Hi, we need a lead toy for the autumn range: an armoured humanoid robot, 310 mm tall, with a dart launcher on one forearm and a shield on the other. It's for kids from six up, playing indoors on hard floors. It should get about at 0.15 m/s or better, turn on the spot, and also look as if it's stepping, arms swinging. It answers our existing 2.4 GHz handset, and a hand moved to the left, to the right or straight in front of its chest. It plays songs and lights its eyes. Kids pose the head, arms and hands themselves, and an arm has to stay where it's put with its accessory on. The accessories come off and weigh 25 g each at most.

Keep it under 700 g, and under 290 mm wide with the arms hanging, so that it fits our carton. We want an hour of play at 1.3 W average from a 3.7 V rechargeable cell, and a recharge in under two hours from 5 V, with the micro-USB lead we already pack. A child mustn't get at the cell without tools. Somebody will hold it by the body and shove both feet, so allow 30 N on each. EN 71 and EN 62115 apply.

We plan 100,000 a year at €45 in the shop, so the robot has to leave the factory at about €11. The contract maker is a toy moulder with hand assembly lines. Their moulds can have one side slide at most, and they can't weld plastic: it's screwdrivers, hand presses and glue.

The designer's answer:

**What the play asks of it**

At the 700 g limit the robot weighs 6.9 N. Two loads set the structure: that weight on the drives, and 30 N on each foot with the body held. An arm stretched out level carries a 25 g accessory about 65 mm from the shoulder's axis and roughly 40 g of its own at 50 mm, which is just under 0.04 N·m. The €11 decides how many motors there can be.

**Stepping without balancing**

1. *Wheels in the feet.* A true biped must carry its weight sideways over one foot, 42.5 mm off the midline, at every step. That means at least four geared servos with position sensing, too much for €11. One rolling base is cheapest, but its legs can't step. So each foot has a driven rear wheel and an idler 62 mm ahead of it, and never leaves the floor. Both motors together glide, opposed they turn, pulsed in turn they step.

2. *Drive.* A tyre carries about 6.9/4 = 1.7 N. At a friction of 0.9 it slips at 1.7 × 0.9 × 0.012 m = 0.018 N·m. A 130-size motor through 57:1 gives 0.025 N·m running and 0.045 N·m at the driver's current limit. Free speed is 10,000/57 = 175 rpm, or 0.22 m/s on 24 mm tyres. Three compound gears and an axle gear of module 0.5 fit inside the foot. Both feet take the same drive, not mirrored, so one set of moulds serves both.

3. *Legs in opposite phase.* The thighs swing ±10° on a 4 mm cross shaft. A rocker on the hip frame joins them, so one goes forward as the other goes back and the torso stays upright. In gliding both tyres pull the same way and the rocker locks the legs. A 7° step moves each foot 120 × sin 7° = 15 mm. A link in each leg makes a parallelogram with shin, pelvis and foot, which keeps the sole flat.

4. *Centring.* One spring on the rocker, 3.9 N at a 12 mm arm, brings the feet side by side: 3.9 × 12/(2 × 11.7) × 22/120 = 0.4 N at each foot. At the stops that rises to about 0.9 N, still under the 1.3 N that a tyre can pull at the estimated 570 g.

5. *Staying up.* Skids under toe and heel hang 1.3 mm off the floor and catch the robot after it has pitched about 4°.

**Arms that swing and can still be twisted**

6. *No shoulder motors.* Two more geared motors would swing the arms, but cost decides against them. A rod runs from each hip to its shoulder. Cranks of 12 and 8 mm turn 10° at the hip into about 15° at the arm.

7. *A toothed clutch.* A child will twist an arm against that rod. A plain friction joint would hold only as well as its wear and grease allow. Sixteen sprung teeth give definite positions 22.5° apart. The spring gives 11 N, the mean tooth radius is 7.25 mm and the flanks stand at 35°: 11 × 7.25 × tan 35° = 56 N·mm before friction, against about 40 needed. With grease it should slip near 0.1 N·m, still to be tested.

8. *Neck, elbows and wrists* hold by squeezed rubber rings. The head turns ±33° and the elbows 0 to 70°.

**Gestures, light and power**

9. *Gestures.* A camera would need a bigger processor, and one proximity sensor can't tell left from right. Two 940 nm emitters pulsed in turn, with a 38 kHz receiver between them, tell all three gestures apart. A black bezel gives each its own tube, so light can't leak across.

10. *Supply.* Mean draw is 0.24 A for the motors, 0.05 for sound, 0.04 for lamps and 0.02 for logic: 0.35 A, or 1.3 W. A 350 mAh pouch cell gives just the hour when new. It charges at 0.3 A, about 80 minutes with the final taper. The power button cuts the drives in hardware.

11. *Cell.* It sits in the back pack, whose cover is screwed on from inside the torso. No outside screw leads straight to it.

**The launcher**

12. A captive striker and a coil spring push an LDPE dart. From 6.7 to 0.9 mm of squeeze at 0.79 N/mm the spring gives up ½ × 0.79 × (6.7² − 0.9²) = 17 mJ. The launcher and the shield have similar tabs, which click into the forearms, and no wire crosses that joint.

**Making it at 100,000 a year**

- Shells, trim, gear cases, launcher and shield: moulded ABS, mostly in halves that open straight. Walls are about 1.6 mm with 1.5° of draft, and openings shut off at 3°.
- Only neck, hip frame, upper arm and shield need a slide, one each.
- Gears, wheels, rocker, cranks, rods, links and clutch: moulded acetal, which slides on steel and ABS with little wear.
- Visor, forehead lens and ears: tinted PC. Tyres: TPE.
- Axles and hip shafts: cut from wire and hardened. Ankle and idler pins: cut from wire. Springs: coiled stainless steel.
- Three FR4 boards: main, sensors, lamps.
- Bought: motors, cell and its foam pad, LEDs, speaker, switches, charging socket, dowels, rubber rings and 45 tapping screws.

**Assembly and wires**

1. Close each gear drive, press on its wheel, and shut it in a foot with idler and link.
2. Build the leg round the foot. The motor's two wires run up the leg and are laid into a slit in the hip crank.
3. Build each clutch as a screwed cartridge, then close the arm round it.
4. Press both shafts into the hip frame, add spring and rocker, and slide the legs on from the sides.
5. Glue the trim on the front torso, then lay buttons, bezel, boards, legs, arms, rods and neck into it.
6. Plug in cell and charging socket while the back is held off, then drive four screws.
7. Close the helmet round the neck, click on the accessories and load a dart.

Four rear screws open the torso for service.

**Check against the brief**

- Height: met, 310 mm.
- Width with arms hanging: met, about 260 mm over dart and shield against 290.
- Mass: estimated at 570 g; to be weighed.
- Speed: 0.22 m/s free; loaded speed to be tested.
- Turning and stepping: to be tested. In a turn the legs may run to their stops. Moves are timed, without encoders, so they drift with the floor and the charge.
- Handset and three gestures: provided for; range and sunlight to be tested.
- Songs and lit eyes: provided for, by a speaker in the helmet and lamps behind the visor; the controller's program is still to come.
- Posing: met at every joint asked for: head ±33°, arms in 22.5° steps, elbows 0 to 70°, wrists all round. Holding an accessory: missed in that pose when the robot is picked up, otherwise to be tested. The clutch gives 56 against 40 N·mm, but with one arm stretched forward and the other back their weight can outdo the centring spring, and drag in the gears must hold the feet. Off the floor only the spring holds them: it needs 40 × 1.5 × 2 × 11.7/(12 × 22) = 5.3 N but starts at 3.9 N, so the arms sink about 4° until it is squeezed 1.1 mm further. A softer spring of 12 coils, 22 mm long when free, would start at 6 N and still give no more than 0.9 N at each foot at the stops. But squeezed by 8 mm it may jump out of its half-open pocket before the rocker covers it. A way to hold it down has still to be worked out, and the model doesn't have this spring yet. Before release it must have held both arms with the feet in the air. Arms posed like this can add 40 × 1.5/120 = 0.5 N at each foot, which with the spring's 0.9 N makes 1.4 N at the stops, more than a tyre's 1.3 N. Steps must then end well short of the stops, or the tyres need more grip, and stepping has to be tested with them.
- Accessories: they should come off with a firm pull, still to be measured; 25 g each to be weighed.
- One hour at 1.3 W: to be tested. 350 mAh at 0.35 A gives just the hour with a new cell, with no margin for ageing, so a larger cell, and room for it in the back pack, has still to be found.
- Recharge: about 80 minutes by estimate; to be tested.
- Cell behind screws: met, four in the torso and four more inside it.
- 30 N on each foot: missed under the front 20 mm of the foot, otherwise to be tested. There is no overload clutch at the hips. The crank's finger takes 30 × 120/22 = 164 N and sees about 28 MPa; the crank's two dogs see 28 MPa in shear; the rocker's ABS post sees about 24 MPa in bending, without the notch at its sharp root, which needs a radius. Pushed up at the toe's tip, a foot loads its link with 30 × 69/15.5 = 134 N; the link buckles at about 95 N, so it must be made stiffer.
- EN 71 and EN 62115: to be tested.
- One slide at most, no welding: met, with one slide in each of four moulds, and screws, presses, snaps and glue.
- €11: not costed; parts, mould cavities and hand work for 100,000 a year have to be worked out before release. Two motors in all, arms driven by the legs, shared drive and shoulder moulds and hand-screwed shells serve it.

Other trade-offs and open points: the inner ankle caps are glued over leg screws, so a leg is replaced, not repaired. Both motors at their limit with full sound draw 1.37 A, above the 1.1 A fuse rating, so it may trip: the fuse must be rated higher, or the sound turned down at the motors' limit. Over the main board's lower screw the torso wall is only about 1 mm thick; it needs a shorter screw or more wall there before the mould is cut.

design.py (build123d, millimetres) builds the pieces and their assembly, and ends with product, the parts list, where each made piece names the folder of its shop programs. Its other words: bodies: what moves as one, the first standing still; joins: how the copies of a body hold; joints: a tree, each at 0 in the pose drawn; stops: copies that meet at the end of a range; loops: pins that close a linkage; couples: gears, screws, belts and cables; followers: pushed along until they touch; rolls: how it runs on the floor; springs: their two ends; cables: drawn only; order: each copy with the way it comes from, and how far; show: about six seconds of the product at work; along: threaded on before the wire is fixed; yearly: how many are made in a year; spec: the ratings, loads, sizes and flows of such a product; drives: what moves each axis; tools: tool points with their payload. Part 1 of 4:

FILE: design.py
"""Gesture-sensing humanoid toy robot, 310 mm, with dart launcher and shield.

Every moulding is built lying on its parting face: X and Y are its outline (u, v), Z is the way the mould opens (h).
A shell is its outside (what the cavity forms) less its inside (what the core forms). The robot faces -y; its left is +x.
The 2.4 GHz handset, which holds the two AA cells, is the robot's outside controller and is left out, as are the USB lead and the spare darts.
"""
import math
from bisect import bisect
from functools import cache

from build123d import *


# ---------------------------------------------------------------- general sizes
WALL = 1.6
CORNER_R, ROOT_R = WALL / 2, 0.5  # inside, where two walls meet, and where a web meets a wall
DRAFT, PIN_DRAFT, SHUT_OFF = 1.5, 0.7, 3  # of walls, of pins, and where the mould's halves shut on each other, as beside an opening
PLAY = 0.2  # on the diameter of a running fit
SEAT_GAP = 0.1  # under glued trim and round its pegs
PEG_D = 3.0
SCREW_D, SCREW_LENGTH, LONG_SCREW_LENGTH, WASHER_D = 2.3, 8, 10, 8
PILOT_D, CLEAR_D, BOSS_D, WELL_D, TUBE_D = 1.8, 2.6, 4.8, 5.0, 7.6
SPIGOT_D, SPIGOT_H = 4.0, 1.2  # each screw boss locates in the tube of the other half
SCREW_SEAT = SPIGOT_H + 0.1 + WALL
TIP_ROOM = 0.5  # the least by which a pilot runs on past its screw's tip
SHAFT_D, PIVOT_D, PIN_D = 4.0, 3.0, 2.0  # in the pelvis, at the ankles, in the drives
BOARD_T = 1.6
SEAM_W, SEAM_DEPTH = 0.8, 0.5  # the grooves between plates of armour

# ---------------------------------------------------------------- axes
TORSO_Y = 3  # parting of the torso; hips and shoulders lie in it
HEAD_Y = -7  # parting of the helmet and axis of the neck
HIP_Z, HIP_SWING, STRIDE = 158, 10, 7
KNEE = (-1.5, 109)
ANKLE = (13, 38)
LEG_X, KNEE_X, FOOT_X = 36, 40, 42.5  # partings of leg, knee guard and foot
SHOULDER_X, SHOULDER_Z, SHOULDER_TILT = 43.6, 241, 8.5
ARM_SPLAY = 21
ELBOW_X, ELBOW_Z = 72, 201
ELBOW_RANGE = (0, 70)
NECK_SWING = 33  # the jaw meets the collar
WRIST = -42  # along the forearm from the elbow
ARM_RAISE = {1: -9, -1: 9}
ELBOW_BEND = {1: 33, -1: 50}

# ---------------------------------------------------------------- skins
# Rows: (v, u0, u1, h, bevel at u0 across and down, bevel at u1 across and down[, fall of the crown toward u1]).
# Rows of five are symmetric: (v, half width, h, bevel across, bevel down).
HELMET_FRONT = ((257.5, 8, 22, 5, 9), (262, 14, 22.5, 10, 13), (268, 19.5, 22.5, 15, 16), (276, 21.6, 23, 17, 17), (284, 22.3, 23.5, 17, 17),
                (291, 23, 22.8, 17, 16), (296, 22, 20.5, 15, 14), (301, 18.3, 16.5, 11, 11), (305, 13.5, 10.5, 7, 7))
HELMET_REAR = ((267, 19, 19, 11, 11), (276, 21.6, 21.5, 13, 13), (284, 22.3, 22.3, 13, 13), (291, 23, 21.7, 13, 13), (296, 22, 19.3, 12, 12),
               (301, 18.3, 15, 10, 9), (305, 13.5, 9, 7, 6))
CREST_FRONT = ((297, 10.5, 18.5, 3, 3), (301, 10.3, 19.8, 3, 3), (305, 10, 18.8, 3, 3), (308, 9.3, 16, 3, 3), (310, 7.5, 9, 2.5, 2.5))
CREST_REAR = ((297, 10.5, 16, 3, 3), (301, 10.3, 16.3, 3, 3), (305, 10, 13.5, 3, 3), (308, 9.3, 9, 3, 3), (310, 7.5, 4, 2.5, 2))
CHEST_FRONT = ((177, 31.5, 31, 21, 14), (190, 31.6, 32, 22, 15), (199, 32, 34.5, 23, 17), (205, 36.5, 36.5, 26, 20), (213, 42, 39, 28, 22), (224, 45.7, 42.5, 27, 23),
               (236, 44.2, 43.3, 23, 22), (246, 42.7, 38.5, 18, 17), (254, 41.5, 30, 13, 11), (259.5, 40.6, 21, 9, 7))
CHEST_REAR = ((177, 31.5, 21, 10, 9), (199, 32, 21, 10, 9), (213, 42, 21, 12, 10), (224, 45.7, 21, 11, 9), (259.5, 40.6, 21, 7, 7))
BELT_FRONT = ((175, 37, 33, 24, 16), (192, 34.6, 33.6, 23, 16))
BELT_REAR = ((175, 37, 25, 17, 10), (192, 34.6, 23.5, 15, 9))
PELVIS_FRONT = ((144, 11, 13, 4, 4), (146.5, 13.6, 19, 5, 5), (150.5, 16, 24.5, 7, 6), (160, 16, 30, 7, 6), (167, 16.2, 31.3, 7, 5), (173, 21, 32, 10, 6), (179, 22, 30, 11, 6))
PELVIS_REAR = ((144, 11, 10, 3, 3), (146.5, 13.6, 13.6, 3, 3), (150.5, 16, 17.5, 3, 3), (160, 16, 22.5, 3, 3), (167, 16.2, 23.7, 3, 3), (173, 21, 24, 5, 3), (179, 22, 22.5, 6, 3))
# The slopes beside the neck run across: rows along u.
YOKE_FRONT = ((15, 250, 260.5, 20, 2, 2, 4, 7), (19.5, 250, 263.5, 23.5, 2, 2, 8, 12), (26, 250, 265.3, 24.5, 2, 2, 9, 14), (35, 250, 264, 19, 2, 2, 8, 11), (39.6, 250, 261, 12, 2, 2, 5, 7))
YOKE_REAR = ((15, 250, 260.5, 17, 2, 2, 3, 4), (19.5, 250, 263.5, 19.5, 2, 2, 3, 4), (26, 250, 265.3, 20, 2, 2, 4, 5), (35, 250, 264, 17, 2, 2, 4, 6), (39.6, 250, 261, 11, 2, 2, 4, 6))
THIGH = {1: ((104, -21, 5, 11, 4, 4, 4, 4), (113, -29.5, 9.5, 16, 6, 5, 5, 4), (123, -34, 12, 16.5, 7, 5, 6, 4), (141, -34.5, 17.5, 14.5, 6, 4, 6, 4), (152, -32, 19, 12.5, 6, 4, 6, 4),
             (162, -26, 18.5, 10, 6, 4, 5, 4), (169, -17, 15.5, 7.5, 5, 3, 4, 3), (172.5, -8, 10.5, 4.5, 3, 2, 3, 2)),
         -1: ((104, -21, 5, 9, 4, 4, 4, 4), (113, -29.5, 9.5, 12, 9, 6, 5, 4), (123, -34, 12, 16, 13, 9, 7, 5), (141, -34.5, 17.5, 24, 16, 9, 9, 6), (152, -32, 19, 19, 11, 5, 5, 3),
              (162, -26, 18.5, 19, 9, 6, 4, 3), (169, -17, 15.5, 16.5, 6, 5, 4, 3), (172.5, -8, 10.5, 12, 4, 3, 3, 3))}  # outer and inner half
SHIN = {1: ((22, -22, 43, 30.3, 17, 13, 13, 12), (36, -22, 42, 30, 17, 13, 13, 12), (43, -21.5, 40, 28.8, 16, 12, 12, 11), (50, -16.5, 37, 27.2, 14, 11, 12, 11), (58, -14, 36, 26.3, 14, 11, 12, 11),
            (69, -15.5, 36.5, 29, 20, 13, 14, 12), (81, -21, 35, 32, 29, 17, 15, 13), (89, -24, 31.5, 30.5, 33, 18, 13, 12), (97, -25.5, 25, 22.5, 32, 11, 9, 7), (106, -25.5, 16.5, 19, 20, 6, 6, 5), (114, -25, 13, 14, 12, 4, 4, 3)),
        -1: ((22, -22, 43, 19, 17, 13, 13, 12), (36, -22, 42, 18.7, 17, 13, 13, 12), (43, -21.5, 40, 18, 16, 12, 12, 11), (50, -16.5, 37, 17, 14, 11, 12, 11), (58, -14, 36, 16.6, 14, 11, 12, 11),
             (69, -15.5, 36.5, 20, 20, 13, 14, 12), (81, -21, 35, 23.7, 29, 17, 15, 13), (89, -24, 31.5, 22.5, 33, 17, 13, 12), (97, -25.5, 25, 14.5, 32, 10, 9, 7), (106, -25.5, 16.5, 11.5, 20, 6, 6, 5), (114, -25, 13, 9, 12, 4, 4, 3))}
GUARD = ((81.5, -28, -18, 8, 3, 4, 2, 2), (86, -36.5, -10, 13, 7, 7, 2, 2), (92, -41.5, 2, 18.5, 12, 9, 2, 2), (99, -44.3, 4, 20, 13, 10, 2, 2), (111, -44.8, 4, 20, 12, 10, 2, 2), (121, -41.5, 4, 19.5, 10, 10, 2, 2))
SOLE_Z = 2.6
FOOT = ((-56, 5, 25.5, 11, 2, 2, 5, 4, 1), (-53, 3.2, 30.5, 18, 4, 3, 9, 8, 2), (-47, SOLE_Z, 35.5, 24, 5, 3, 12, 12, 3), (-36, SOLE_Z, 39.5, 29.5, 5, 3, 14, 16, 5), (-20, SOLE_Z, 41.5, 32, 5, 3, 13, 17, 7),
        (0, SOLE_Z, 43, 31.7, 5, 3, 8, 15, 9), (20, SOLE_Z, 43.4, 30.3, 5, 3, 6, 13, 9), (29, SOLE_Z, 40, 29.3, 5, 3, 8, 16, 8), (37, SOLE_Z, 31, 27.8, 5, 3, 7, 14, 6),
        (45, SOLE_Z, 26, 24, 4, 3, 7, 12, 4), (51, 3, 17.5, 17, 3, 2, 5, 7, 2), (53.5, 4.5, 12.5, 9, 2, 2, 2, 3, 1))  # rows along u
TOE_CAP = ((4.6, 11.2, 1.8, 2, 0.8), (9, 11.2, 3.4, 4, 1.8), (20.4, 9.6, 3.4, 4, 1.8), (26, 5.8, 2, 2, 0.8))
FOREARM = {1: ((WRIST + 5, 13.5, 14.5, 6, 5), (-27, 16, 17, 7, 5), (-14, 18, 18.8, 8, 5), (0, 17, 18.8, 7, 4), (9, 14, 17.5, 6, 4), (15, 9.8, 14.5, 3, 3)),
           -1: ((WRIST + 5, 13.5, 13.5, 6, 6), (-27, 16, 14.3, 8, 7), (-14, 18, 15.3, 8, 7), (0, 17, 15.3, 6, 6), (9, 14, 14, 6, 4), (15, 9.8, 10.5, 3, 2))}
CUFF = ((WRIST, 16.3, 16.8, 8, 8), (WRIST + 6, 16.8, 17.2, 8, 8), (WRIST + 9, 14.6, 15.2, 7, 7))
FIST = {1: ((-24.5, 12, 9.5, 3, 3), (-20, 14.5, 13, 4, 4), (-7, 14.5, 12.7, 4, 4), (-0.05, 11.5, 10.5, 4, 4)),
        -1: ((-24.5, 12, 8.5, 2.5, 2.5), (-20, 14.5, 11, 2.5, 2.5), (-7, 14.5, 12, 3, 3), (-0.05, 11.5, 11, 4, 4))}  # back of the hand and palm
SHIELD = ((-79.5, 7, 5, 4, 1.5), (-61, 20, 7.5, 15, 3.5), (-40, 28, 9, 21, 4.5), (-20, 30.5, 9.5, 23, 5), (-3, 28.4, 9, 22, 4.5), (16, 21.4, 7.5, 16, 3.5), (27, 11, 5.5, 7, 1.5))
SHOULDER_BALL, SHOULDER_R, SHOULDER_GAP = (13.5, 1.3), 22.6, 0.4

# ---------------------------------------------------------------- head
VISOR = [(0, 284.7), (4, 286.8), (17.3, 287.7), (17.3, 281), (10.5, 272), (5, 268.8), (0, 268.2)]
VISOR_TABS = ((283.5, 288.6),)
LENS = [(6.2, 301.6), (5.6, 306.6)]
JAW = [(0, 267), (5.6, 267.6), (11.6, 271), (17.8, 277.5), (20.5, 278.6), (25.6, 275.8), (26.5, 270), (15.5, 261.5), (9, 260.2), (4.5, 257.8)]
BROW = [(0, 285.6), (3.4, 287.6), (9.3, 298.6), (5.5, 299.4)]
TEMPLE = [(5, 288.2), (20, 289.4), (18.6, 296.5), (14.2, 302), (11.8, 300.5)]
CHIN, CHIN_BRIDGE = [(3.2, 258.6), (4.6, 261.5), (2.6, 266)], [(2.2, 264), (3.6, 267.8)]
JAW_SEAM, SKULL_SEAM = [(7.4, 264.4), (12.6, 267.4), (18.6, 273.6)], [(10.4, 289.2), (14, 288.8), (18.6, 286.6)]
NAPE_SEAM = [(-14, 269), (-11, 272.2), (-6, 274.2), (0, 274.8), (6, 274.2), (11, 272.2), (14, 269)]
NAPE = [(0, 278.2), (10, 276.6), (15.5, 272.5), (19.5, 278.4), (25.6, 275.8), (26.5, 271), (18, 267.3)]
GRILLE_Z, GRILLE_PITCH, GRILLE_D = 290, 3.8, 2.4
GRILLE_PAD = [(4.8, GRILLE_Z - 8.2), (9.6, GRILLE_Z - 0.6), (4.8, GRILLE_Z + 7)]
EAR_Z, EAR_D, EAR_SEAT, EAR_BASE, EAR_H = 285, 12, 23.2, 19.6, 8
GATE_FLAT = 0.5  # on the ear's flange: room for the gate's stub
HELMET_SCREWS = [(16.6, 295.4), (-16.6, 295.4)]
HELMET_FLOOR = 267
NECK_D, NECK_WAIST, NECK_BORE, DECK = 26, 22, 18.6, (257.4, 260)
NECK_GAP = 27.2  # in the front shell's deck, for the rear shell's tongue
NECK_KEY = (3, 12.6)  # width and reach of the rib that keeps the neck from turning
RING_CORD, RING_GAP = 1.5, 1.2  # friction rings of 50 Shore A at neck (greased), elbows and wrists
SPEAKER_Z, SPEAKER_D, SPEAKER_T, SPEAKER_SEAT = 288, 27, 4.5, 10
SPEAKER_LUGS = [(5, -9.2), (8, -6.8)]
LED_BOSSES, LED_SEAT, MASK_T, MASK_FEET = [(8.5, 292.5), (-8.5, 292.5)], 11, 1.0, 1.4
LED_BOARD, LED_TONGUE = (25, 22, (0, 285.5)), (8, 306)  # width, height, middle; width and top of the tongue behind the forehead lens
EAR_LAMP, EAR_LAMP_U, EAR_LAMP_BEND = (3, 5.2), 10.5, 3  # diameter and length; its leads are bent so that it shines along the ear's axis
LEAD_PITCH, LEAD_W, LEAD_HOLE_D, LEAD_TAIL = 2.54, 0.5, 0.9, 0.7  # of the leaded lamps
EYE, MASK = [(2.5, 279.5), (11.5, 281.5), (12, 286), (2.5, 284)], [(7, 273.5), (13.4, 280), (13.4, 289), (11.4, 295.4), (3, 295.4), (3, 292), (0, 292)]

# ---------------------------------------------------------------- torso
CHEST_PLATE = [(0, 251), (4.5, 251), (6, 253.6), (11, 254), (19.4, 252.2), (24.4, 256), (29, 254.6), (35.4, 254.8), (38.8, 256.2), (41, 240.5), (41, 236.5), (39.6, 229.3),
               (37.3, 222), (34.5, 220.2), (32.7, 222.5), (29, 222.5), (24.8, 219.6), (15.4, 224.2), (7, 226), (0, 226.4)]
CHEST_V = [(0, 229), (16, 228), (24.4, 220.6), (20.7, 212.7), (10.1, 203.8), (5.1, 208), (0, 207)]
CHEST_LIP = [(0, 226.9), (7, 226.5), (15.6, 224.7), (24.6, 220.3), (25.2, 222.6), (16.2, 227), (7, 228.9), (0, 229.3)]
CHEST_RIDGE = [(0, 242), (7, 242), (16.5, 250), (10.5, 252.6), (6.5, 252.2), (5, 249.8), (0, 249.8)]
CHEST_DIMPLE = [(37.4, 237), (36.6, 241), (34.4, 244.8), (30.8, 247.4), (26.6, 248.4), (24.2, 244.6), (23.8, 240.4), (25.2, 236.8), (29, 235.2), (34, 235.4)]
CHEST_COLLAR = [(0, 227.4), (12, 226.2), (11.4, 219), (7.6, 214), (0, 213)]
CHEST_SEAMS = [(19.3, 251.4), (19, 247.8), (12.6, 242.6)], [(37.6, 233.6), (33.4, 228.6), (27.6, 223.6)]
PLATE_LIFT = 3.0
PLATE_FLANK, PLATE_LAND = slice(7, 14), 0.5  # along these corners of its outline the plate ends in a land, not in a feather edge
PLATE_PEGS = [(27, 230), (-27, 230), (14.5, 215), (-14.5, 215)]
RIB_BAND = [(10.8, 203.2), (21, 211.7), (25.7, 207.3), (16.5, 197.7), (10.8, 198.4)]
RIB_SCALE = [(26.6, 207.2), (22.6, 211.6), (25, 213.6), (28, 214.2), (31, 212.6), (34.6, 207.6), (30.2, 201.4)]
FLANK_SCALE = [(8.6, 189.6), (8.6, 193.6), (11, 196.6), (17.2, 196), (26, 204), (29, 200), (28.4, 195.4), (18, 190.4)]
STERNUM = [(0, 205.8), (4.6, 206.8), (9.6, 202.7), (9.6, 198.4), (7, 194.8), (3.8, 197.7), (0, 196.2)]
BELT_TOP = {-1: [(40, 170), (40, 192.5), (30, 191), (18, 186), (0, 185)], 1: [(40, 170), (40, 192.5), (23.6, 189.6), (12.4, 184.5), (0, 184)]}
BUCKLE = [(5.1, 171), (7.5, 173.5), (7.5, 194), (3.8, 196.6)]
BUCKLE_H, BUCKLE_DOME = 35, (0, 178.5)
WAIST_SEAM = [(5.6, 170.6), (7.8, 172.4), (18.6, 172.4)]
BADGE, BADGE_PEGS = [(3.8, 151.6), (6.6, 159), (3.3, 166)], [(0, 156), (0, 162)]
SENSOR_Z, SENSOR_PITCH, BEZEL_D, BEZEL_SEAT, BEZEL_TOP = 236.5, 10.5, 8.4, 38.2, 46.4
EMITTER, EMITTER_TIP = (5, 8.6), BEZEL_TOP - 0.8  # diameter and length; its lens stands in the bezel's mouth
POWER, POWER_D, POWER_SEAT, POWER_TOP = (0, 217), 16.6, 35, 45.5
STANDBY, STANDBY_SIZE, STANDBY_SEAT, STANDBY_TOP = (0, 190.5), (11.4, 8.4), 30, 36.6
TORSO_SCREWS = [(30, 258), (-30, 258), (26.5, 182), (-26.5, 182)]
BACK_H = CHEST_REAR[0][2]
BACK_PACK = [(0, 208), (5.7, 208), (10.2, 200.6), (19.6, 200.6), (31.4, 222), (33.5, 250.5), (25.5, 253.5), (23.5, 259)]
PACK_STEPS = [(201, 7.5), (216, 10.5), (216.6, 11.6), (229.5, 12), (230.3, 14.6), (244, 14), (259, 10)]  # (v, h) of its ribs
HANDLE = (52, 7, 254.6, 29.5)  # width, thickness, v, h
USB = (24.6, 221.5)
PACK_PANEL, USB_STEP = [(0, 215.4), (19.6, 215.4), (19.6, 211), (16.4, 205), (13, 205), (8.4, 212), (0, 212)], [(21, 217.4), (25.6, 217.4), (22.6, 212), (21, 212)]
PACK_SCREWS = [(25, 247.5), (-25, 247.5), (14.5, 209), (-14.5, 209)]  # from inside the torso, two of them at the handle's root: the cell is built in
CELL, CELL_AT, CELL_ROOM = (32, 20, 7), (0, 231), 0.4  # 702030 pouch cell
CELL_PAD, PAD_GAP = (24, 14, 1.5), 1.0  # foam, squeezed by a third; it gives as the cell swells
USB_SIZE, USB_SHELL = (3, 8, 9.6), (7.5, 2.6, 11.8)  # micro-USB B receptacle on its carrier
CRADLE_V = 233.5  # the long rib of the cell's cradle stands clear of the step in the pack's face
CELL_WINDOW, CELL_WINDOW_D, CELL_LEADS = (13.6, 248.5), 10, 237  # the window passes the cell's plug, 7.8 x 4.5
PLUG_WAY = (4.8, 3.6)  # passes a two-pole plug: PicoBlade, 4.25 x 3.2, or JST ZH, 4.5 x 3.4
MAIN_BOARD, MAIN_SEAT = (42, 44, (0, 206)), 21  # width, height, middle
MAIN_SCREWS, MAIN_POSTS = [(-17, 224), (17, 198)], [(17, 224), (-17, 198)]
SENSOR_BOARD, SENSOR_SEAT = (46, 13, (0, SENSOR_Z)), 32.6
SENSOR_SCREWS = [(19.5, SENSOR_Z), (-19.5, SENSOR_Z)]
PLUGS = {"head": (0, 18.5), "sensors": (-17.5, 5), "cell": (17, 9), "charger": (17.5, 0.5), 1: (-11, -18.5), -1: (11, -18.5)}  # on the main board; 1 and -1: the motors
PLUG, CELL_PLUG, CHARGER_PLUG = (1.25, 4.2), (2.0, 6.0), (1.5, 4.5)  # pitch and height: Molex PicoBlade, JST PH, JST ZH
SENSOR_PLUG, LED_PLUG, SPEAKER_PLUG = (0, 0), (0, -7), (0, 3)
WIRE_D, CELL_WIRE_D = 0.8, 1.0  # 28 and 26 AWG
BOARD_HOLE_D, BOARD_CORNER = 2.7, 1.5
SWITCH_SIZE, SWITCH_H, PLUNGER_D, PLUNGER_H, BUTTON_TRAVEL = 6, 3.6, 3.5, 9.5, 0.3  # 6 x 6 x 9.5 tact switch
POWER_SWITCH, STEM, POWER_TRAVEL = 7, (3, 2, 12.2), 2  # 7 x 7 self-locking push switch
BUTTON_SOCKET, BUTTON_GAP = PLUNGER_D - 0.1, 0.4  # the six flats of a cap's socket stop it rattling; its flange, this far behind the shell, keeps it in

# ---------------------------------------------------------------- walking linkage
HIP = (TORSO_Y, HIP_Z)
LINK_OFFSET = (-15, -6)  # the short side of each leg's parallelogram
LINK_TOP, LINK_FOOT = ((p[0] + LINK_OFFSET[0], p[1] + LINK_OFFSET[1]) for p in (HIP, ANKLE))
LINK_T, LINK_W, LINK_EYE_WALL, LINK_RIB = 3, 7, 2.2, (2.2, 6.4)  # a cross section: each link bears 95 N before it buckles
SLEEVE_D, SLEEVE_END_X = 6.8, 16.8  # the link's upper eye reaches through the thigh's wall, where its mouth is in view
HIP_SHAFT_LENGTH, LINK_SHAFT_LENGTH, ANKLE_PIN_LENGTH, LINK_PIN_LENGTH = 88, 90, 49, 30
DOWEL_ROOM = 0.7  # over the length of an ISO 2338 pin, which may be 0.5 long
HIP_FACE_X, HIP_DRUM_D, HIP_BOLT_R, HIP_WIRE_D, WIRE_SLIT, DOG_D, HIP_PAD, WEB_X = 16.3, 15, 5.2, 2.6, 1.2, 4, 3.8, 4.6
HIP_PLATE = (2.8, 6.4)  # the crank's plate, from the thigh's face
FINGER, FINGER_W, BALL_D = 22, 13, 7
FINGER_X = HIP_FACE_X - sum(HIP_PLATE) / 2
ROCKER_T, ROCKER_W, ROCKER_POST_D = 3.8, 19, 6.4
FRAME_W, FRAME_ENDS, FRAME_FOOT, FRAME_DECK = 7.2, (-19, 5), -9.6, FINGER - ROCKER_T / 2  # from the hip's axis
# The centring spring holds the feet side by side with 0.4 N each and gives 0.9 N at the stops; a tyre pulls 1.3 N
CENTRING_ARM, CENTRING_SPRING = 12, dict(wire=0.6, outer=5.6, active_coils=7, free_length=17, fitted_length=14)
HIP_CRANK, SHOULDER_CRANK = 12, 8  # 1.5 to 1
CRANK_PIN_D, ROD_T, ROD_W, ROD_EYE_D = 4.2, 3.6, 6, 8.4
CRANK_PIN_H = ROD_T + 0.4
ROD_KNEES, ROD_BYPASS = (163, 232.5), (16.5, 178, 15.5)  # it passes the rocker at this (y, z, x)
HUB_D, HUB_SEAT, HUB_SQUARE, CRANK_T, CRANK_FLOOR = 9, -9.2, 5, 4, 1.4  # along the shoulder's axis from the torso's side
# Flanks of 35 degrees and 11 N: the clutch slips at 0.1 N m as greased, and at 0.2 N m if it runs dry
CLUTCH_D, CLUTCH_BACK, CLUTCH_FACE, CLUTCH_TEETH, TOOTH_H, CLUTCH_EARS = 18, 2.2, 4.2, 16, 0.85, (4, 23)
RING_TOP, SPRING_SEAT, HUB_SPIGOT_D = 7.4, 17.4, 6.2
CAP_D, CAP_JOURNAL_D, SHOULDER_RIB = 11.6, 8.4, SPRING_SEAT + WALL + PLAY
CLUTCH_SPRING = dict(wire=0.9, outer=10, active_coils=4, free_length=15.8, fitted_length=SPRING_SEAT - RING_TOP)

# ---------------------------------------------------------------- foot drive; h runs toward the robot's left from the foot's parting
MODULE, PINION_TEETH, GEAR_TEETH, AXLE_TEETH, SHIFT, BACKLASH = 0.5, 10, 28, 26, 0.3, 0.12
RATIO = (GEAR_TEETH / PINION_TEETH) ** 3 * AXLE_TEETH / PINION_TEETH  # 57 to 1
WHEEL_D, RIM_D, TYRE_BORE, WHEEL_W, WHEEL_H, IDLER_W = 24, 19, 18.5, 8, -6.6, 11
AXLE, IDLER = (31, WHEEL_D / 2), (-31, WHEEL_D / 2)
GEAR_Z, STAGE = 14.5, MODULE * (PINION_TEETH + GEAR_TEETH) / 2
LAST_GEAR_Y = AXLE[0] - math.sqrt((MODULE * (PINION_TEETH + AXLE_TEETH) / 2) ** 2 - (GEAR_Z - AXLE[1]) ** 2)
MOTOR, *GEARS = [(LAST_GEAR_Y - k * STAGE, GEAR_Z) for k in (3, 2, 1, 0)]
GEAR_T, PINION_T, AXLE_GEAR_T, FIRST_PLANE, PLANE_PITCH = 2.2, 3, 2.6, 4.2, 2.7  # gears and axle seats are greased
MOTOR_FACE, MOTOR_SIZE, MOTOR_NOSE_D, MOTOR_TAIL_D = 2, (20, 15, 25), 6.15, 10  # 130-size can
MOTOR_LUG = (3, 8.5, -22.7)
CASE_WALL, LID_H = 1.4, 15.6
CASE_SCREWS = [(-13.6, GEAR_Z), (32.6, 22.2)]
SOCKET_H = MOTOR_SIZE[2] - MOTOR_FACE + 0.1  # either foot half holds the motor's tail or the lid's
GEAR_PIN_LENGTH, GEAR_PIN_FOOT, IDLER_PIN_LENGTH = 14, MOTOR_FACE + 0.7, 40
GEAR_PIN_TOP = GEAR_PIN_FOOT + GEAR_PIN_LENGTH + DOWEL_ROOM
GEAR_PIN_PRESS = 0.01  # with the dowel's m6 under 1 % of strain; it only stands the pins up until the lid bears their other ends
LID_HOLE_D, LID_SLOT = PIN_D + 0.05, PIN_D + 0.35  # the first pin locates the lid; the other two stand deep in the case, and have slots along the row
AXLE_ENDS, AXLE_SEATS = (-13, 25), (WHEEL_H - 0.6, 19.5)  # the foot bears the axle right beside the wheel, and behind the gear case
AXLE_LENGTH = AXLE_ENDS[1] - AXLE_ENDS[0]
CROWN = 0.4  # tyres and idlers roll on their crowns as the robot sways in a step

# ---------------------------------------------------------------- legs
SKIRT = [(-30, 46), (-20, 42.5), (-10, 37.5), (0.5, 31.5), (25, 31.5), (29.5, 35.6), (52, 36.5), (52, 10), (-30, 10)]  # what lies under the shin
CHEEK_D, CHEEK_H, CAP_H, CAP_PEG_U = 27, 25.2, 3.6, 7  # ankle cheeks, from the middle of the shin
TONGUE_H, SHIN_X = 19, 41.7
INSTEP_GROOVE = [(-24.6, 55), (-22.6, 35.8), (-6, 31.8), (-1, 55)]  # room for the shin's skirt as the ankle rocks
CHEEK_RECESS = [(-13, 55), (-13, 32.6), (0.5, 28.6), (4, 26), (8, 24.2), (13, 23.5), (18, 24.2), (22, 26), (25.5, 28.8), (33, 30), (44, 29.5), (44, 55)]
LEG_SCREWS = [(-12.5, 164), (0.4, 109), (13, 48.2)]  # behind pelvis, knee cap and ankle cap
CALF_SCOOP = [(-12, 87.6), (-1, 91), (15, 84.6), (19, 91), (10, 99.4), (-12, 99)]
KNEE_BLOCK, LEG_NOTCH_H = (6, 17.6, 104.6, 114.6), 3.4  # behind the knee: u0, u1, v0, v1; height of the notches there and behind the hip
GUARD_PEGS, GUARD_SEAT = [(-5.5, 113), (-5.5, 105)], 18
SHIN_PAD = ((51.5, -13.5, -8, 6.4, 2, 1), (56, -20, -8, 9, 6, 3.6), (64, -20.7, -8, 8.6, 6, 3.6), (71.5, -15, -8, 5.8, 3, 1.4))  # its heights count from the pad's middle
THIGH_PLATE = [(-28, 144), (-27.5, 130.5), (-16.6, 131), (-1, 126), (2.8, 130.5), (2.4, 139), (10.5, 149), (10.5, 160.5), (6.6, 164.6), (3.6, 164.6), (-4.4, 161), (-19, 153)]
THIGH_PLATE_RIDGE = [(-24, 141), (-20, 137.5), (-8, 142), (5, 154), (3, 157), (-12, 151)]
THIGH_BOSS, THIGH_BOSS_D = (-9.5, 146.5), 11
THIGH_PEGS = [(-21, 136), (-3, 134)]
KNEE_CAP_D, KNEE_CAP_H = 25.4, 22.6
GUARD_OUTLINE = [(-50, 125), (-39.5, 120.6), (-34.5, 114), (-29, 111), (-6, 111), (-6, 97), (-11, 95), (-21, 91.5), (-24.5, 81), (-24.5, 78), (-50, 78)]
GUARD_SCREW = (-32, 96)
GUARD_RIDGE = [(-37.6, 92.4), (-32.6, 87.4), (-26, 87.8), (-26, 90.2), (-31.6, 90), (-36, 94.2)]
TOE_PEGS = (10, 20)
TOE_PLATE = [(-46, 34), (-41.5, 26), (-33, 22.5), (-26, 24), (-24.5, 30), (-25.5, 50), (-46, 50)]
SIDE_PLATE = [(-24, 19.5), (-14, 10.5), (29, 11.5), (23, 20), (3, 21.5), (-12, 28.5), (-20, 26)]
HEEL_PLATE = [(33, 14.5), (58, 14.5), (58, 24), (42, 25), (36.5, 22)]
SOLE_RIM = [(-19, 4.6), (-14, 8.2), (41, 8.2), (43, 4.6)]
SKIDS, SKID_LIFT = (-49, 47), 1.3  # under toe and heel: they catch the robot when its arms are stretched out
FOOT_SCREWS = [(-47.5, 12.5), (47.3, 9.5)]

# ---------------------------------------------------------------- arms
SHOULDER_OUTLINE = [(SHOULDER_GAP, -24), (SHOULDER_GAP, 27), (40, 27), (40, 4), (33.4, -1), (27.2, -11.6), (27.2, -24)]
SHOULDER_FIN = [(28, 13.7), (34, 12.7), (36.8, 10.7), (37.2, 7.2), (39.3, 2.9), (33.6, -0.1), (28, 0.3)]
ARM_W, ARM_T, ARM_TOP = 16, 14.6, 27  # upper arm; the shoulder's underside lies ARM_TOP over the elbow
ARM_SOCKET = [(-10.2, ARM_TOP), (-3, ARM_TOP), (7, 21.3), (11.2, 21.3), (11.2, 34), (-10.2, 34)]
ELBOW_HUB_D, ELBOW_HUB_H = 22, 17.8
FOREARM_PLATE, FOREARM_PLATE_H = [(-22, -19.5), (-15.5, -18), (-8, -11), (-6, 11), (-22, 11)], 12.4
CUFF_SCREW, WRIST_D, ELBOW_PIN_D = (9, WRIST + 8.6), 9, 5.4
SHOULDER_PEGS, FIST_PEGS = [(14, 17), (28, 6)], [(8.5, -14), (-8.5, -14)]
MOUNT, MOUNT_SIZE, MOUNT_H, MOUNT_DEPTH = (0, -16), (3.8, 12), 19.4, 12.6  # the slot for shield and launcher
BARB_H, BARB, JAW_T, JAW_W = 9, 0.45, 1.05, 5  # two jaws in the slot click into a window of the tab
THUMB = [(-13, -6.5), (-13, -18), (-3, -18), (-1, -9), (-5, -4.5)]
KNUCKLE_PLATE = [(8, -4.5), (10, -8), (9.5, -17.5), (5, -19.5)]
FINGER_PITCH, FOREFINGER = 6.4, [(-15.4, -20.6), (-12.9, -22.6), (-12.9, -11), (-15.4, -12)]
SHIELD_FACE = [(0, -46), (17, -30), (19, -5), (13.5, 17), (6, 22.6)]
SHIELD_BOSS = [(0, -35), (9.5, -24), (10, -2), (6, 15)]
SHIELD_EDGE = [(9, -75), (20.6, -58), (26.6, -38), (22.5, -33), (17.5, -50), (6, -70)]
SHIELD_STUDS = [(11.5, -48), (-11.5, -48)]
GUN_H = 34.5  # the barrel's distance from the forearm's parting
GUN_BARREL = [(0, 35), (4.4, 35), (5.2, 33.8), (5.2, 31.4), (4.7, 31), (4.9, 24), (5.4, 20), (5.4, -22), (7.8, -24), (7.8, -36), (7.2, -36.5), (7.2, -44),
              (5.7, -45), (5.7, -62), (4.8, -63.5), (0, -63.5)]  # (r, along)
GUN_BODY = [(-6.5, 23), (6.5, 23), (10.2, 18), (10.8, -14), (11.6, -15), (11.6, -21), (8.6, -25), (-8.6, -31), (-12, -27), (MOUNT_H - GUN_H, -24), (MOUNT_H - GUN_H, -8), (-12.6, -4), (-12.6, 16)]
GUN_RAIL = [(-4, -26), (-4, -58), (-8, -58), (-9.4, -44), (-11, -42), (-11, -26)]
GUN_SCREWS, GUN_T = [(-9, -19), (6.4, -8)], 6.6
DART_D, DART_TAIL, DART_NOSE, LATCH_V, LATCH_T, LATCH_TRAVEL = 4.4, 16.5, -79, 12, 2, 1.4
OVERTRAVEL = 1.0  # how far the dart can be pushed past the latch
BREECH, FUNNEL, BREECH_CHAMFER = LATCH_V - 3.4, 2, 0.4  # a funnel of 45 degrees leads the dart's tail into the breech, and a chamfer leads it out past the latch
STRIKER_FLANGE, STRIKER_STROKE, CHAMBER_D, CHAMBER_END = (20, 21.2), 5.8, 5.8, 33.5  # along the barrel
# With the striker forward, both springs go in squeezed by only 1 mm, down a ramp at their seats
DART_SPRING = dict(wire=0.5, outer=4.6, active_coils=10, free_length=19, fitted_length=CHAMBER_END - STRIKER_FLANGE[1])
LATCH_SPRING = dict(wire=0.35, outer=3.4, active_coils=4, free_length=6, fitted_length=5)
LATCH_FOOT = -5
GATE_ROOM = (2, 4.6)  # length and depth of the relief in which the trigger's gate mark runs


# ================================================================ modelling helpers
def tan(angle):
    return math.tan(math.radians(angle))


def polar(r, angle, about=(0, 0)):
    return about[0] + r * math.cos(math.radians(angle)), about[1] + r * math.sin(math.radians(angle))


def both(points):
    """A symmetric outline from its half at +u."""
    return [*points, *((-u, v) for u, v in reversed(points) if u)]


def other(points):
    """The outline mirrored to -u."""
    return [(-u, v) for u, v in reversed(points)]


def inset(points, by):
    """The polygon with all its sides moved in."""
    pairs = list(zip(points, [*points[1:], points[0]]))
    way = math.copysign(1, sum(a[0] * b[1] - a[1] * b[0] for a, b in pairs))
    normals = [Vector(a[1] - b[1], b[0] - a[0]).normalized() * way for a, b in pairs]
    moved = [Vector(*p) + (m + n) * (by / (1 + m.dot(n))) for p, m, n in zip(points, [normals[-1], *normals], normals)]
    return [(p.X, p.Y) for p in moved]


def prism(points, h0, h1, draft=1.0, at=None):
    """A drafted prism with this outline at height `at`; a positive draft narrows it upward."""
    at = h0 if at is None else at
    return Solid.make_loft([Wire.make_polygon([(u, v, h) for u, v in inset(points, (h - at) * tan(draft))]) for h in (h0, h1)], ruled=True)


def slab(u0, u1, v0, v1, h0, h1, draft=0.0, at=None):
    return prism([(u0, v0), (u1, v0), (u1, v1), (u0, v1)], h0, h1, draft, at)


def rib(u0, u1, v0, v1, h0=-2, h1=50):
    """A rib that hangs from the wall, with this size at the parting."""
    return slab(u0, u1, v0, v1, h0, h1, -0.6, 0)


def post(place, d, h0, h1, draft=0.0, at=None):
    """A round post, d across at height `at`; a positive draft narrows it upward."""
    r0, r1 = (d / 2 - (h - (h0 if at is None else at)) * tan(draft) for h in (h0, h1))
    base = Plane((*place, h0))
    return Solid.make_cone(r0, r1, h1 - h0, base) if draft else Solid.make_cylinder(r0, h1 - h0, base)


def oval(place, length, width, h0, h1, draft=0.0, angle=0, at=None):
    """A post with round ends, its length along u unless turned."""
    def outline(h):
        r, c = width / 2 - (h - (h0 if at is None else at)) * tan(draft), (length - width) / 2
        return Wire([Edge.make_line((-c, -r, h), (c, -r, h)), Edge.make_three_point_arc((c, -r, h), (c + r, 0, h), (c, r, h)),
                     Edge.make_line((c, r, h), (-c, r, h)), Edge.make_three_point_arc((-c, r, h), (-c - r, 0, h), (-c, -r, h))])
    return Pos(*place) * Rot(0, 0, angle) * Solid.make_loft([outline(h0), outline(h1)], ruled=True)


def turned(profile):
    """The (r, z) profile revolved about Z."""
    return Solid.revolve(Face(Wire.make_polygon([(r, 0, z) for r, z in profile])), 360, Axis.Z)


def lying(profile, start, angle, arc=360):
    """The (r, along) profile revolved about a line in the parting face, from `start` toward `angle`; an arc of 180 gives the upper half."""
    side = 1 if arc < 360 else 1j
    face = Face(Wire.make_polygon([(s, r * side.real, -r * side.imag) for r, s in profile]))
    return Pos(*start) * Rot(0, 0, angle) * Solid.revolve(face, arc, Axis.X)


def notch(start, angle, d, s0, s1):
    """A round hole whose axis lies in the parting face."""
    return lying([(0, s0), (d / 2, s0), (d / 2, s1), (0, s1)], start, angle)


def across(points, u0, u1):
    """The (v, h) outline drawn along u."""
    return Solid.extrude(Face(Wire.make_polygon([(u0, v, h) for v, h in points])), (u1 - u0, 0, 0))


def along(points, v0, v1):
    """The (u, h) outline drawn along v."""
    return Solid.extrude(Face(Wire.make_polygon([(u, v0, h) for u, h in points])), (0, v1 - v0, 0))


def row_at(rows, v, ruled):
    """The section at v, on curves through the rows that never overshoot them."""
    k = min(max(bisect([r[0] for r in rows], v) - 1, 0), len(rows) - 2)
    rates = [[(q - p) / (b[0] - a[0]) for p, q in zip(a, b)] for a, b in zip(rows, rows[1:])]
    slopes = [rates[0], *([2 * p * q / (p + q) if p * q > 0 else 0 for p, q in zip(a, b)] for a, b in zip(rates, rates[1:])), rates[-1]]
    step = rows[k + 1][0] - rows[k][0]
    t = (v - rows[k][0]) / step
    if ruled or not 0 <= t <= 1:
        return [a + (b - a) * t for a, b in zip(rows[k], rows[k + 1])]
    return [(1 + 2 * t) * (1 - t) ** 2 * a + t * (1 - t) ** 2 * step * p + t * t * (3 - 2 * t) * b + t * t * (t - 1) * step * q
            for a, b, p, q in zip(rows[k], rows[k + 1], slopes[k], slopes[k + 1])]


def section(row, soft, drafts, leans, base, place):
    """Flank, bevel, crown, bevel and flank as five arcs. soft: 0 leaves them flat, 1 blends them."""
    _, u0, u1, h, a0, d0, a1, d1, fall = row
    in0, in1 = (min((h - d - base) * tan(draft + lean), 0.6 * a) for d, a, draft, lean in zip((d0, d1), (a0, a1), drafts, leans))
    corners = [Vector(u0, base), Vector(u0 + in0, h - d0), Vector(u0 + a0, h), Vector(u1 - a1, h - fall), Vector(u1 - in1, h - d1), Vector(u1, base)]
    sides = [b - a for a, b in zip(corners, corners[1:])]
    heads = [math.atan2(s.Y, s.X) for s in sides]
    turns = [max(a - b, 0.02) * soft for a, b in zip(heads, heads[1:])]
    shares = [0.15, 0.65, 0.35, 0.85]
    starts = [max(math.radians(90 - drafts[0]) - heads[0], 0.003), *(t * (1 - s) for t, s in zip(turns, shares))]
    ends = [*(t * s for t, s in zip(turns, shares)), max(heads[-1] + math.radians(90 - drafts[1]), 0.003)]
    arcs = []
    for a, side, head, p, q in zip(corners, sides, heads, starts, ends):
        p, q = min(p, 3 * q), min(q, 3 * p)
        reach = side.length * math.sin(q) / math.sin(p + q) if soft else 0
        arcs.append([a, a + Vector(math.cos(head + p), math.sin(head + p)) * reach, a + side] if soft else [a, a + side])
    crown = max((1 - t) ** 2 * arcs[2][0].Y + 2 * t * (1 - t) * arcs[2][1].Y + t * t * arcs[2][-1].Y for t in (0, 0.25, 0.5)) if soft else h
    arcs = [[place(p.X, base + (p.Y - base) * (h - base) / (crown - base)) for p in arc] for arc in arcs]
    return Wire([*(Edge.make_bezier(*arc) if soft else Edge.make_line(*arc) for arc in arcs), Edge.make_line(arcs[-1][-1], arcs[0][0])])


@cache
def skin(rows, wall=0.0, soft=0.4, leans=(3, 3), ruled=False, swap=False, past=(0, 0)):
    """Half a limb, lofted through its rows. A wall gives the room inside it, a negative one a raised layer.
    past: how far the room runs out of each end. swap: the rows run along u."""
    rows = [(r[0], -r[1], r[1], *r[2:], *r[3:], 0) if len(r) == 5 else (*r, 0)[:9] for r in rows]
    v0, v1 = rows[0][0] + (-past[0] or wall), rows[-1][0] - (-past[1] or wall)
    steps = [k / 15 for k in range(16)]
    stations = [v0, *(r[0] for r in rows[1:-1]), v1] if ruled else [v0 + (v1 - v0) * (t - 0.09 * math.sin(2 * math.pi * t)) for t in steps]
    wires = []
    for v in stations:
        row, reach = row_at(rows, v, ruled), 1.5
        slopes = [min(math.hypot(1, (b - a) / (2 * reach)), 2.2) for a, b in zip(row_at(rows, v - reach, ruled)[1:4], row_at(rows, v + reach, ruled)[1:4])]
        u0, u1, h = row[1] + wall * slopes[0], row[2] - wall * slopes[1], row[3] - wall * slopes[2]
        wide, high = (u1 - u0) / (row[2] - row[1]), h / row[3]
        row = (v, u0, u1, h, row[4] * wide, row[5] * high, row[6] * wide, row[7] * high, row[8] * high)
        tilt = tan(DRAFT) * (1 - 2 * (v - v0) / (v1 - v0))
        place = lambda u, z: (v + z * tilt, u, z) if swap else (u, v + z * tilt, z)
        wires.append(section(row, soft, [DRAFT * s for s in slopes[:2]], leans, -1 if wall > 0 else 0, place))
    return Solid.make_loft(wires, ruled=ruled)


def stands_out(edge, room):
    """Whether this edge of a room is an inside corner of the shell."""
    spot = edge @ 0.5
    normals = [face.normal_at(spot) for face in room.faces() if edge in face.edges()]
    return len(normals) == 2 and normals[0].get_angle(normals[1]) > 25 and not room.is_inside(spot + (normals[0] - normals[1]).normalized() * 0.05)


def rounded(room, r=CORNER_R, only_corners=False):
    """A room with its edges rounded, so that the walls and webs round it meet in a radius."""
    return Compound([part.fillet(r, [edge for edge in part.edges() if edge.center().Z > 0 and (not only_corners or stands_out(edge, part))]) for part in room.solids()])


def lifted(body, by):
    return Pos(0, 0, by) * body


def panel(body, outline, by, at, draft=3.0, depth=14):
    """Armour that follows the body, `by` higher; its outline holds at height `at`."""
    return lifted(body, by) & prism(outline, max(at - depth, by + 0.5), at + depth, draft, at)


def seam(body, line, at, reach=10):
    """A groove along a line on the body; it has its width at height `at`."""
    points = [Vector(*p) for p in line]
    ways = [(b - a).normalized() for a, b in zip(points, points[1:])]
    sides = [(a + b).normalized().rotate(Axis.Z, 90) * SEAM_W / 2 for a, b in zip([ways[0], *ways], [*ways, ways[-1]])]
    edge = [*(p + side for p, side in zip(points, sides)), *(p - side for p, side in zip(points[::-1], sides[::-1]))]
    return prism([(p.X, p.Y) for p in edge], at - reach, at + reach, -0.7, at) - lifted(body, -SEAM_DEPTH)


def ring_way(v0, d, v1):
    """A bearing's notch in a wall from v0 to v1, with the ramp and the chamfer that lead the wall in under a friction ring."""
    r = d / 2
    bearing = lying([(0, v0 - 1.2), (r, v0 - 1.2), (r, v1 - 0.35), (r + 0.7, v1 + 0.35), (0, v1 + 0.35)], (0, 0), 90)
    return bearing, across([(v1 - 0.75, -1.2), (v1 + 0.3, -1.2), (v1 + 0.3, 3.6)], -r - RING_CORD - 0.4, r + RING_CORD + 0.4)


def top_of(body, place):
    """The height of the body's surface over a place."""
    return max(p.Z for p, _ in body.find_intersection_points(Axis((*place, 0), (0, 0, 1))))


def cut(*tools):
    add([s for tool in tools for s in tool.solids()], mode=Mode.SUBTRACT, clean=False)


def join(*bodies):
    add([s for body in bodies for s in body.solids()], clean=False)


def boss(place, h0=-2, d=BOSS_D):
    return post(place, d, h0, 50, -PIN_DRAFT, max(h0, 0))


def pilot(place, h1, h0=-3):
    """The hole in which a screw forms its thread."""
    return post(place, PILOT_D, h0, h1, PIN_DRAFT, max(h0, -1) + 4)


def spigot(place):
    return turned([(0, -SPIGOT_H), (SPIGOT_D / 2 - 0.3, -SPIGOT_H), (SPIGOT_D / 2, 0.3 - SPIGOT_H), (SPIGOT_D / 2, 0.5), (0, 0.5)]).moved(Pos(*place))


def tube(place):
    return boss(place, d=TUBE_D)


def well(place):
    return post(place, WELL_D, SCREW_SEAT, 50, -PIN_DRAFT)


def screw_way(place):
    """The recess for the other half's spigot and the screw's clearance hole."""
    r = (SPIGOT_D + PLAY) / 2
    return turned([(0, -3), (r, -3), (r, SPIGOT_H + 0.1), (CLEAR_D / 2, SPIGOT_H + 0.1), (CLEAR_D / 2, SCREW_SEAT + 0.5), (0, SCREW_SEAT + 0.5)]).moved(Pos(*place))


def peg(place, h0, h1, d=PEG_D, length=4):
    """A peg with a lead-in at its lower end, d across at its root."""
    r0, r1 = (d / 2 + (h - h0 - length) * tan(PIN_DRAFT) for h in (h0, h1))
    return turned([(0, h0), (r0 - 0.3, h0), (r0, h0 + 0.3), (r1, h1), (0, h1)]).moved(Pos(*place))


def bore(place, d, h0, h1, at=None):
    """A hole from below with a lead-in where it opens at h0, d across at its far end or at height `at`."""
    r0, r1 = (d / 2 + ((h1 if at is None else at) - h) * tan(PIN_DRAFT) for h in (h0, h1))
    return turned([(0, h0 - 2.5), (r0 + 0.3, h0 - 2.5), (r0 + 0.3, h0), (r0, h0 + 0.3), (r1, h1), (0, h1)]).moved(Pos(*place))


def shell(outside, inside):
    with BuildPart() as piece:
        join(outside)
        cut(inside)
    return piece.part


def flipped(piece):
    """The piece for the other hand."""
    return mirror(piece, Plane.YZ)

# ================================================================ head
def helmet(rows, wall=0.0):
    return skin(rows, wall, 0.75, (9, 9), past=(wall > 0 and rows is HELMET_FRONT, 0))


def crest(rows, wall=0.0):
    return skin(rows, wall, 0.3, past=(-0.5 * bool(wall), -1.5 * wall))


def ear_pads():
    """The flat rings on which the ears stand."""
    return [lying([(0, 17), (EAR_D / 2 + 2.6, 17), (EAR_D / 2 + 1.4, EAR_SEAT - 0.1), (0, EAR_SEAT + 0.1)], (0, EAR_Z), angle, 180) for angle in (0, 180)]


def ear_stops():
    """Two ribs behind each ear's flange; the lamp shines between them."""
    return [rib(u, u + 1.2, EAR_Z + v - 1, EAR_Z + v + 1) for u in (EAR_BASE - 1.4, 0.2 - EAR_BASE) for v in (-4.2, 4.2)]


def helmet_notches():
    flange = [(0, 17), (EAR_D / 2 + 1.35, 17), (EAR_D / 2 + 1.35, EAR_BASE + 1.3), (EAR_D / 2 + 0.1, EAR_BASE + 1.3), (EAR_D / 2 + 0.1, 27), (0, 27)]
    return [*ring_way(HELMET_FLOOR, NECK_WAIST + PLAY, HELMET_FLOOR + WALL), *(lying(flange, (0, EAR_Z), angle) for angle in (0, 180))]


@cache
def helmet_front_outside():
    face = helmet(HELMET_FRONT)
    with BuildPart() as body:
        join(face)
        join(crest(CREST_FRONT))
        join(helmet(HELMET_FRONT, -2.2) & prism(both(JAW), 0, 30, 1.5, 8))
        join(panel(face, both(BROW), 1.1, 21), panel(face, TEMPLE, 1.6, 15), panel(face, other(TEMPLE), 1.6, 15))
        cut(*(seam(helmet(HELMET_FRONT, -2.2), line, 18) for line in (JAW_SEAM, other(JAW_SEAM))))
        join(prism(both(CHIN_BRIDGE), 21.5, 25.4, 5, 24.6))
        join(prism(both(CHIN), 22.5, 26, 14, 24), *ear_pads())
        join(*(spigot(p) for p in HELMET_SCREWS))
    return body.part


@cache
def helmet_front_inside():
    room = helmet(HELMET_FRONT, WALL)
    with BuildPart() as body:
        join(room, crest(CREST_FRONT, WALL))
        cut(rib(-30, 30, HELMET_FLOOR + 0.2, HELMET_FLOOR + WALL), *(boss(p) for p in HELMET_SCREWS), *(boss(p, LED_SEAT) for p in LED_BOSSES))  # the floor rides on the neck
        join(across([(250, -2), (HELMET_FLOOR - 0.1, -2), (HELMET_FLOOR - 0.6, 7), (261.5, 14.5), (256, 19), (250, 19)], -30, 30))  # the jaw's lower edge
        join(prism(inset(both(CHIN), 1.5), 18, 24.2, 3, 24), prism(both(VISOR), 5, 30, 1, 18), prism(both(LENS), 10, 25, 1, 17), *helmet_notches())
        cut(*ear_stops())
        join(*(pilot(p, top_of(room, p) - 0.6) for p in HELMET_SCREWS), *(pilot(p, top_of(room, p) - 0.6, LED_SEAT - 1) for p in LED_BOSSES))
    return body.part


def make_helmet_front():
    return shell(helmet_front_outside(), helmet_front_inside())


@cache
def helmet_rear_outside():
    skull = helmet(HELMET_REAR)
    with BuildPart() as body:
        join(skull)
        join(crest(CREST_REAR))
        join(helmet(HELMET_REAR, -1.8) & prism(both(NAPE), 0, 30, 1.5, 8))
        join(panel(skull, both(GRILLE_PAD), 1.0, 21), *ear_pads())
        cut(*(seam(skull, line, 18, 8) for line in (SKULL_SEAM, other(SKULL_SEAM))), seam(helmet(HELMET_REAR, -1.8), NAPE_SEAM, 20, 6))
        cut(*(well(p) for p in HELMET_SCREWS))
    return body.part


@cache
def helmet_rear_inside():
    seat = (0, SPEAKER_Z)
    with BuildPart() as body:
        join(helmet(HELMET_REAR, WALL), crest(CREST_REAR, WALL))
        cut(post(seat, SPEAKER_D + 3, SPEAKER_SEAT - 2, 30, -1.5) - post(seat, SPEAKER_D - 2, 0, 31, 1.5, SPEAKER_SEAT))
        cut(*(tube(p) for p in HELMET_SCREWS))
        join(post(seat, SPEAKER_D + PLAY, 5, SPEAKER_SEAT), *helmet_notches(), *(screw_way(p) for p in HELMET_SCREWS))
        cut(*ear_stops())
        join(*(post((i * GRILLE_PITCH, GRILLE_Z + k * GRILLE_PITCH), GRILLE_D, 16, 26) for i in (-1, 0, 1) for k in (-1, 0, 1)))
    return body.part


def make_helmet_rear():
    return shell(helmet_rear_outside(), helmet_rear_inside())


@cache
def visor_outside():
    with BuildPart() as body:
        join(lifted(helmet(HELMET_FRONT), -0.3) & prism(inset(both(VISOR), SEAT_GAP), 10, 30, 1, 18))
        join(*(lifted(helmet(HELMET_FRONT, WALL), -SEAT_GAP) & slab(-4.4, 4.4, v0, v1, 10, 30, 1, 18) for v0, v1 in VISOR_TABS))
    return body.part


def visor_inside():
    return lifted(helmet(HELMET_FRONT, WALL), -1.5)


def make_visor():
    return shell(visor_outside(), visor_inside())


def forehead_lens_outside():
    return lifted(crest(CREST_FRONT), -0.3) & prism(inset(both(LENS), SEAT_GAP), 10, 25, 1, 17)


def forehead_lens_inside():
    return lifted(crest(CREST_FRONT), -2.6)


def make_forehead_lens():
    return shell(forehead_lens_outside(), forehead_lens_inside())


def make_ear():
    r = EAR_D / 2
    with BuildPart() as ear:
        with BuildSketch(Plane.XZ):
            with BuildLine():
                Polyline((r - 0.2, EAR_H - 2), (r, 1.2), (r + 1.2, 1.2), (r + 1.2, 0), (r - 1.4, 0), (r - 1.7, EAR_H - 2.8))
                RadiusArc((r - 1.7, EAR_H - 2.8), (0.8, EAR_H - 1.5), -8)
                Polyline((0.8, EAR_H - 1.5), (0, EAR_H - 1.5), (0, EAR_H), (0.8, EAR_H))
                RadiusArc((0.8, EAR_H), (r - 0.2, EAR_H - 2), 9)
            make_face()
        revolve(axis=Axis.Z)
        cut(slab(-r, r, -r - 3, -r - 1.2 + GATE_FLAT, -1, 2, -1, 0))
    return ear.part


def make_eye_mask():
    with BuildPart() as mask:
        with BuildSketch():
            Polygon(*both(MASK), align=None)
            for eye in (EYE, other(EYE)):
                Polygon(*eye, align=None, mode=Mode.SUBTRACT)
        extrude(amount=MASK_T)
        join(*(post(p, BOSS_D, -MASK_FEET, 0) for p in LED_BOSSES))
        cut(*(post(p, CLEAR_D, -3, 3) for p in LED_BOSSES))
    return mask.part


def neck_heights():
    """From its foot: the deck's groove, the helmet's groove, the top."""
    top = HELMET_FLOOR + WALL + RING_GAP
    return DECK[0] - 1.9, DECK[0] - 0.3, DECK[1] + 0.1, HELMET_FLOOR - 0.1, top, top + 1.4


def neck_core():
    """The neck's bore, which widens toward the helmet."""
    low, high = (neck_heights()[k] - DECK[1] for k in (0, -1))
    return Rot(-90, 0, 0) * post((0, 0), NECK_BORE, low - 0.3, high + 30, -1)


def make_neck():
    r, waist = NECK_D / 2, NECK_WAIST / 2
    z = [v - DECK[1] for v in neck_heights()]
    with BuildPart() as neck:
        with BuildSketch():
            Polygon((0, z[0] - 0.3), (NECK_BORE / 2 - 0.2, z[0] - 0.3), (r - 0.3, z[0]), (r - 0.3, z[1] - 0.15), (waist, z[1]), (waist, z[2]), (r, z[2] + 0.1), (r, z[3] - 0.1), (waist, z[3]), (waist, z[4]),
                    (r - 0.3, z[4] + 0.1), (r - 0.3, z[5] - 0.1), (NECK_BORE / 2, z[5] + 0.2), (0, z[5] + 0.2), align=None)
        revolve(axis=Axis.Y)
        join(slab(-NECK_KEY[0] / 2, NECK_KEY[0] / 2, z[1] - 0.4, z[2] + 0.4, waist - 1, NECK_KEY[1], 1))
        cut(neck_core())
    return neck.part


# ================================================================ torso, with the pelvis
def chest(rear, wall=0.0):
    return skin(CHEST_REAR, wall, 0, (0, 0), True, past=(0.3 * bool(wall), 0)) if rear else skin(CHEST_FRONT, wall, 0.6, (2, 2), past=(0.3 * bool(wall), 0))


def belt(rear, wall=0.0):
    band = skin(BELT_REAR if rear else BELT_FRONT, wall, 0.5, (2, 2), True)
    return band & prism(inset(both(BELT_TOP[1 if rear else -1]), wall), -2, 40, 1.5, 0)


def pelvis(rear, wall=0.0):
    return skin(PELVIS_REAR if rear else PELVIS_FRONT, wall, 0.3, (0.3, 0.3), past=(0, bool(wall)))


def yokes(rear, wall=0.0):
    one = skin(YOKE_REAR if rear else YOKE_FRONT, wall, 0.5, swap=True)
    return one, one.mirror(Plane.YZ)


def neck_notch(h, d, v0, v1):
    return lifted(notch((0, v0), 90, d, 0, v1 - v0), h)


def by_shoulders(piece):
    """What is drawn along the left shoulder's axis, at both shoulders."""
    one = Pos(SHOULDER_X, SHOULDER_Z) * Rot(0, 0, SHOULDER_TILT) * piece
    return one, one.mirror(Plane.YZ)


def chest_room(rear):
    """With the bearing boxes for the shoulder hubs."""
    inner = HUB_SEAT + 0.2
    return rounded(chest(rear, WALL) - by_shoulders(rib(inner, 5, -7.5, 7.5) - slab(inner + 1.3, 7, -6.2, 6.2, -3, 51, 0.6, 0)))


def pelvis_room(rear):
    """With the webs for the hip shafts."""
    return rounded(pelvis(rear, WALL) - [rib(u - 0.6, u + 0.6, 140, 166) for u in (-WEB_X, WEB_X)], ROOT_R, True)


def deck_rib(frame_end):
    """A T-rib that backs the hip frame's deck."""
    deck, h = HIP_Z + FRAME_DECK - 0.4, abs(frame_end) + 0.1
    return rib(-0.65, 0.65, 167, deck - 0.5, h) + rib(-4, 4, deck - 1.2, deck, h)


def rod_keepers(h0, h1):
    """T-ribs of the rear shell that keep the arm rods on the shoulder cranks; its webs do so at the hips."""
    face = HUB_SEAT - CRANK_T - CRANK_PIN_H - PLAY
    return by_shoulders(rib(face - 1.3, face, -3.5, 3.5, h0, h1) + rib(face - 5.5, face - 0.6, -0.65, 0.65, h0, h1))


def torso_notches():
    hubs = [notch((side * SHOULDER_X, SHOULDER_Z), 90 - side * (90 - SHOULDER_TILT), HUB_D + PLAY, HUB_SEAT - 1, 3) for side in (1, -1)]
    drums = [notch((0, HIP_Z), angle, HIP_DRUM_D + 2 * PLAY, 9, 20) for angle in (0, 180)]
    return [*hubs, *drums, notch((0, HIP_Z), 0, SHAFT_D + 0.1, -7, 7)]
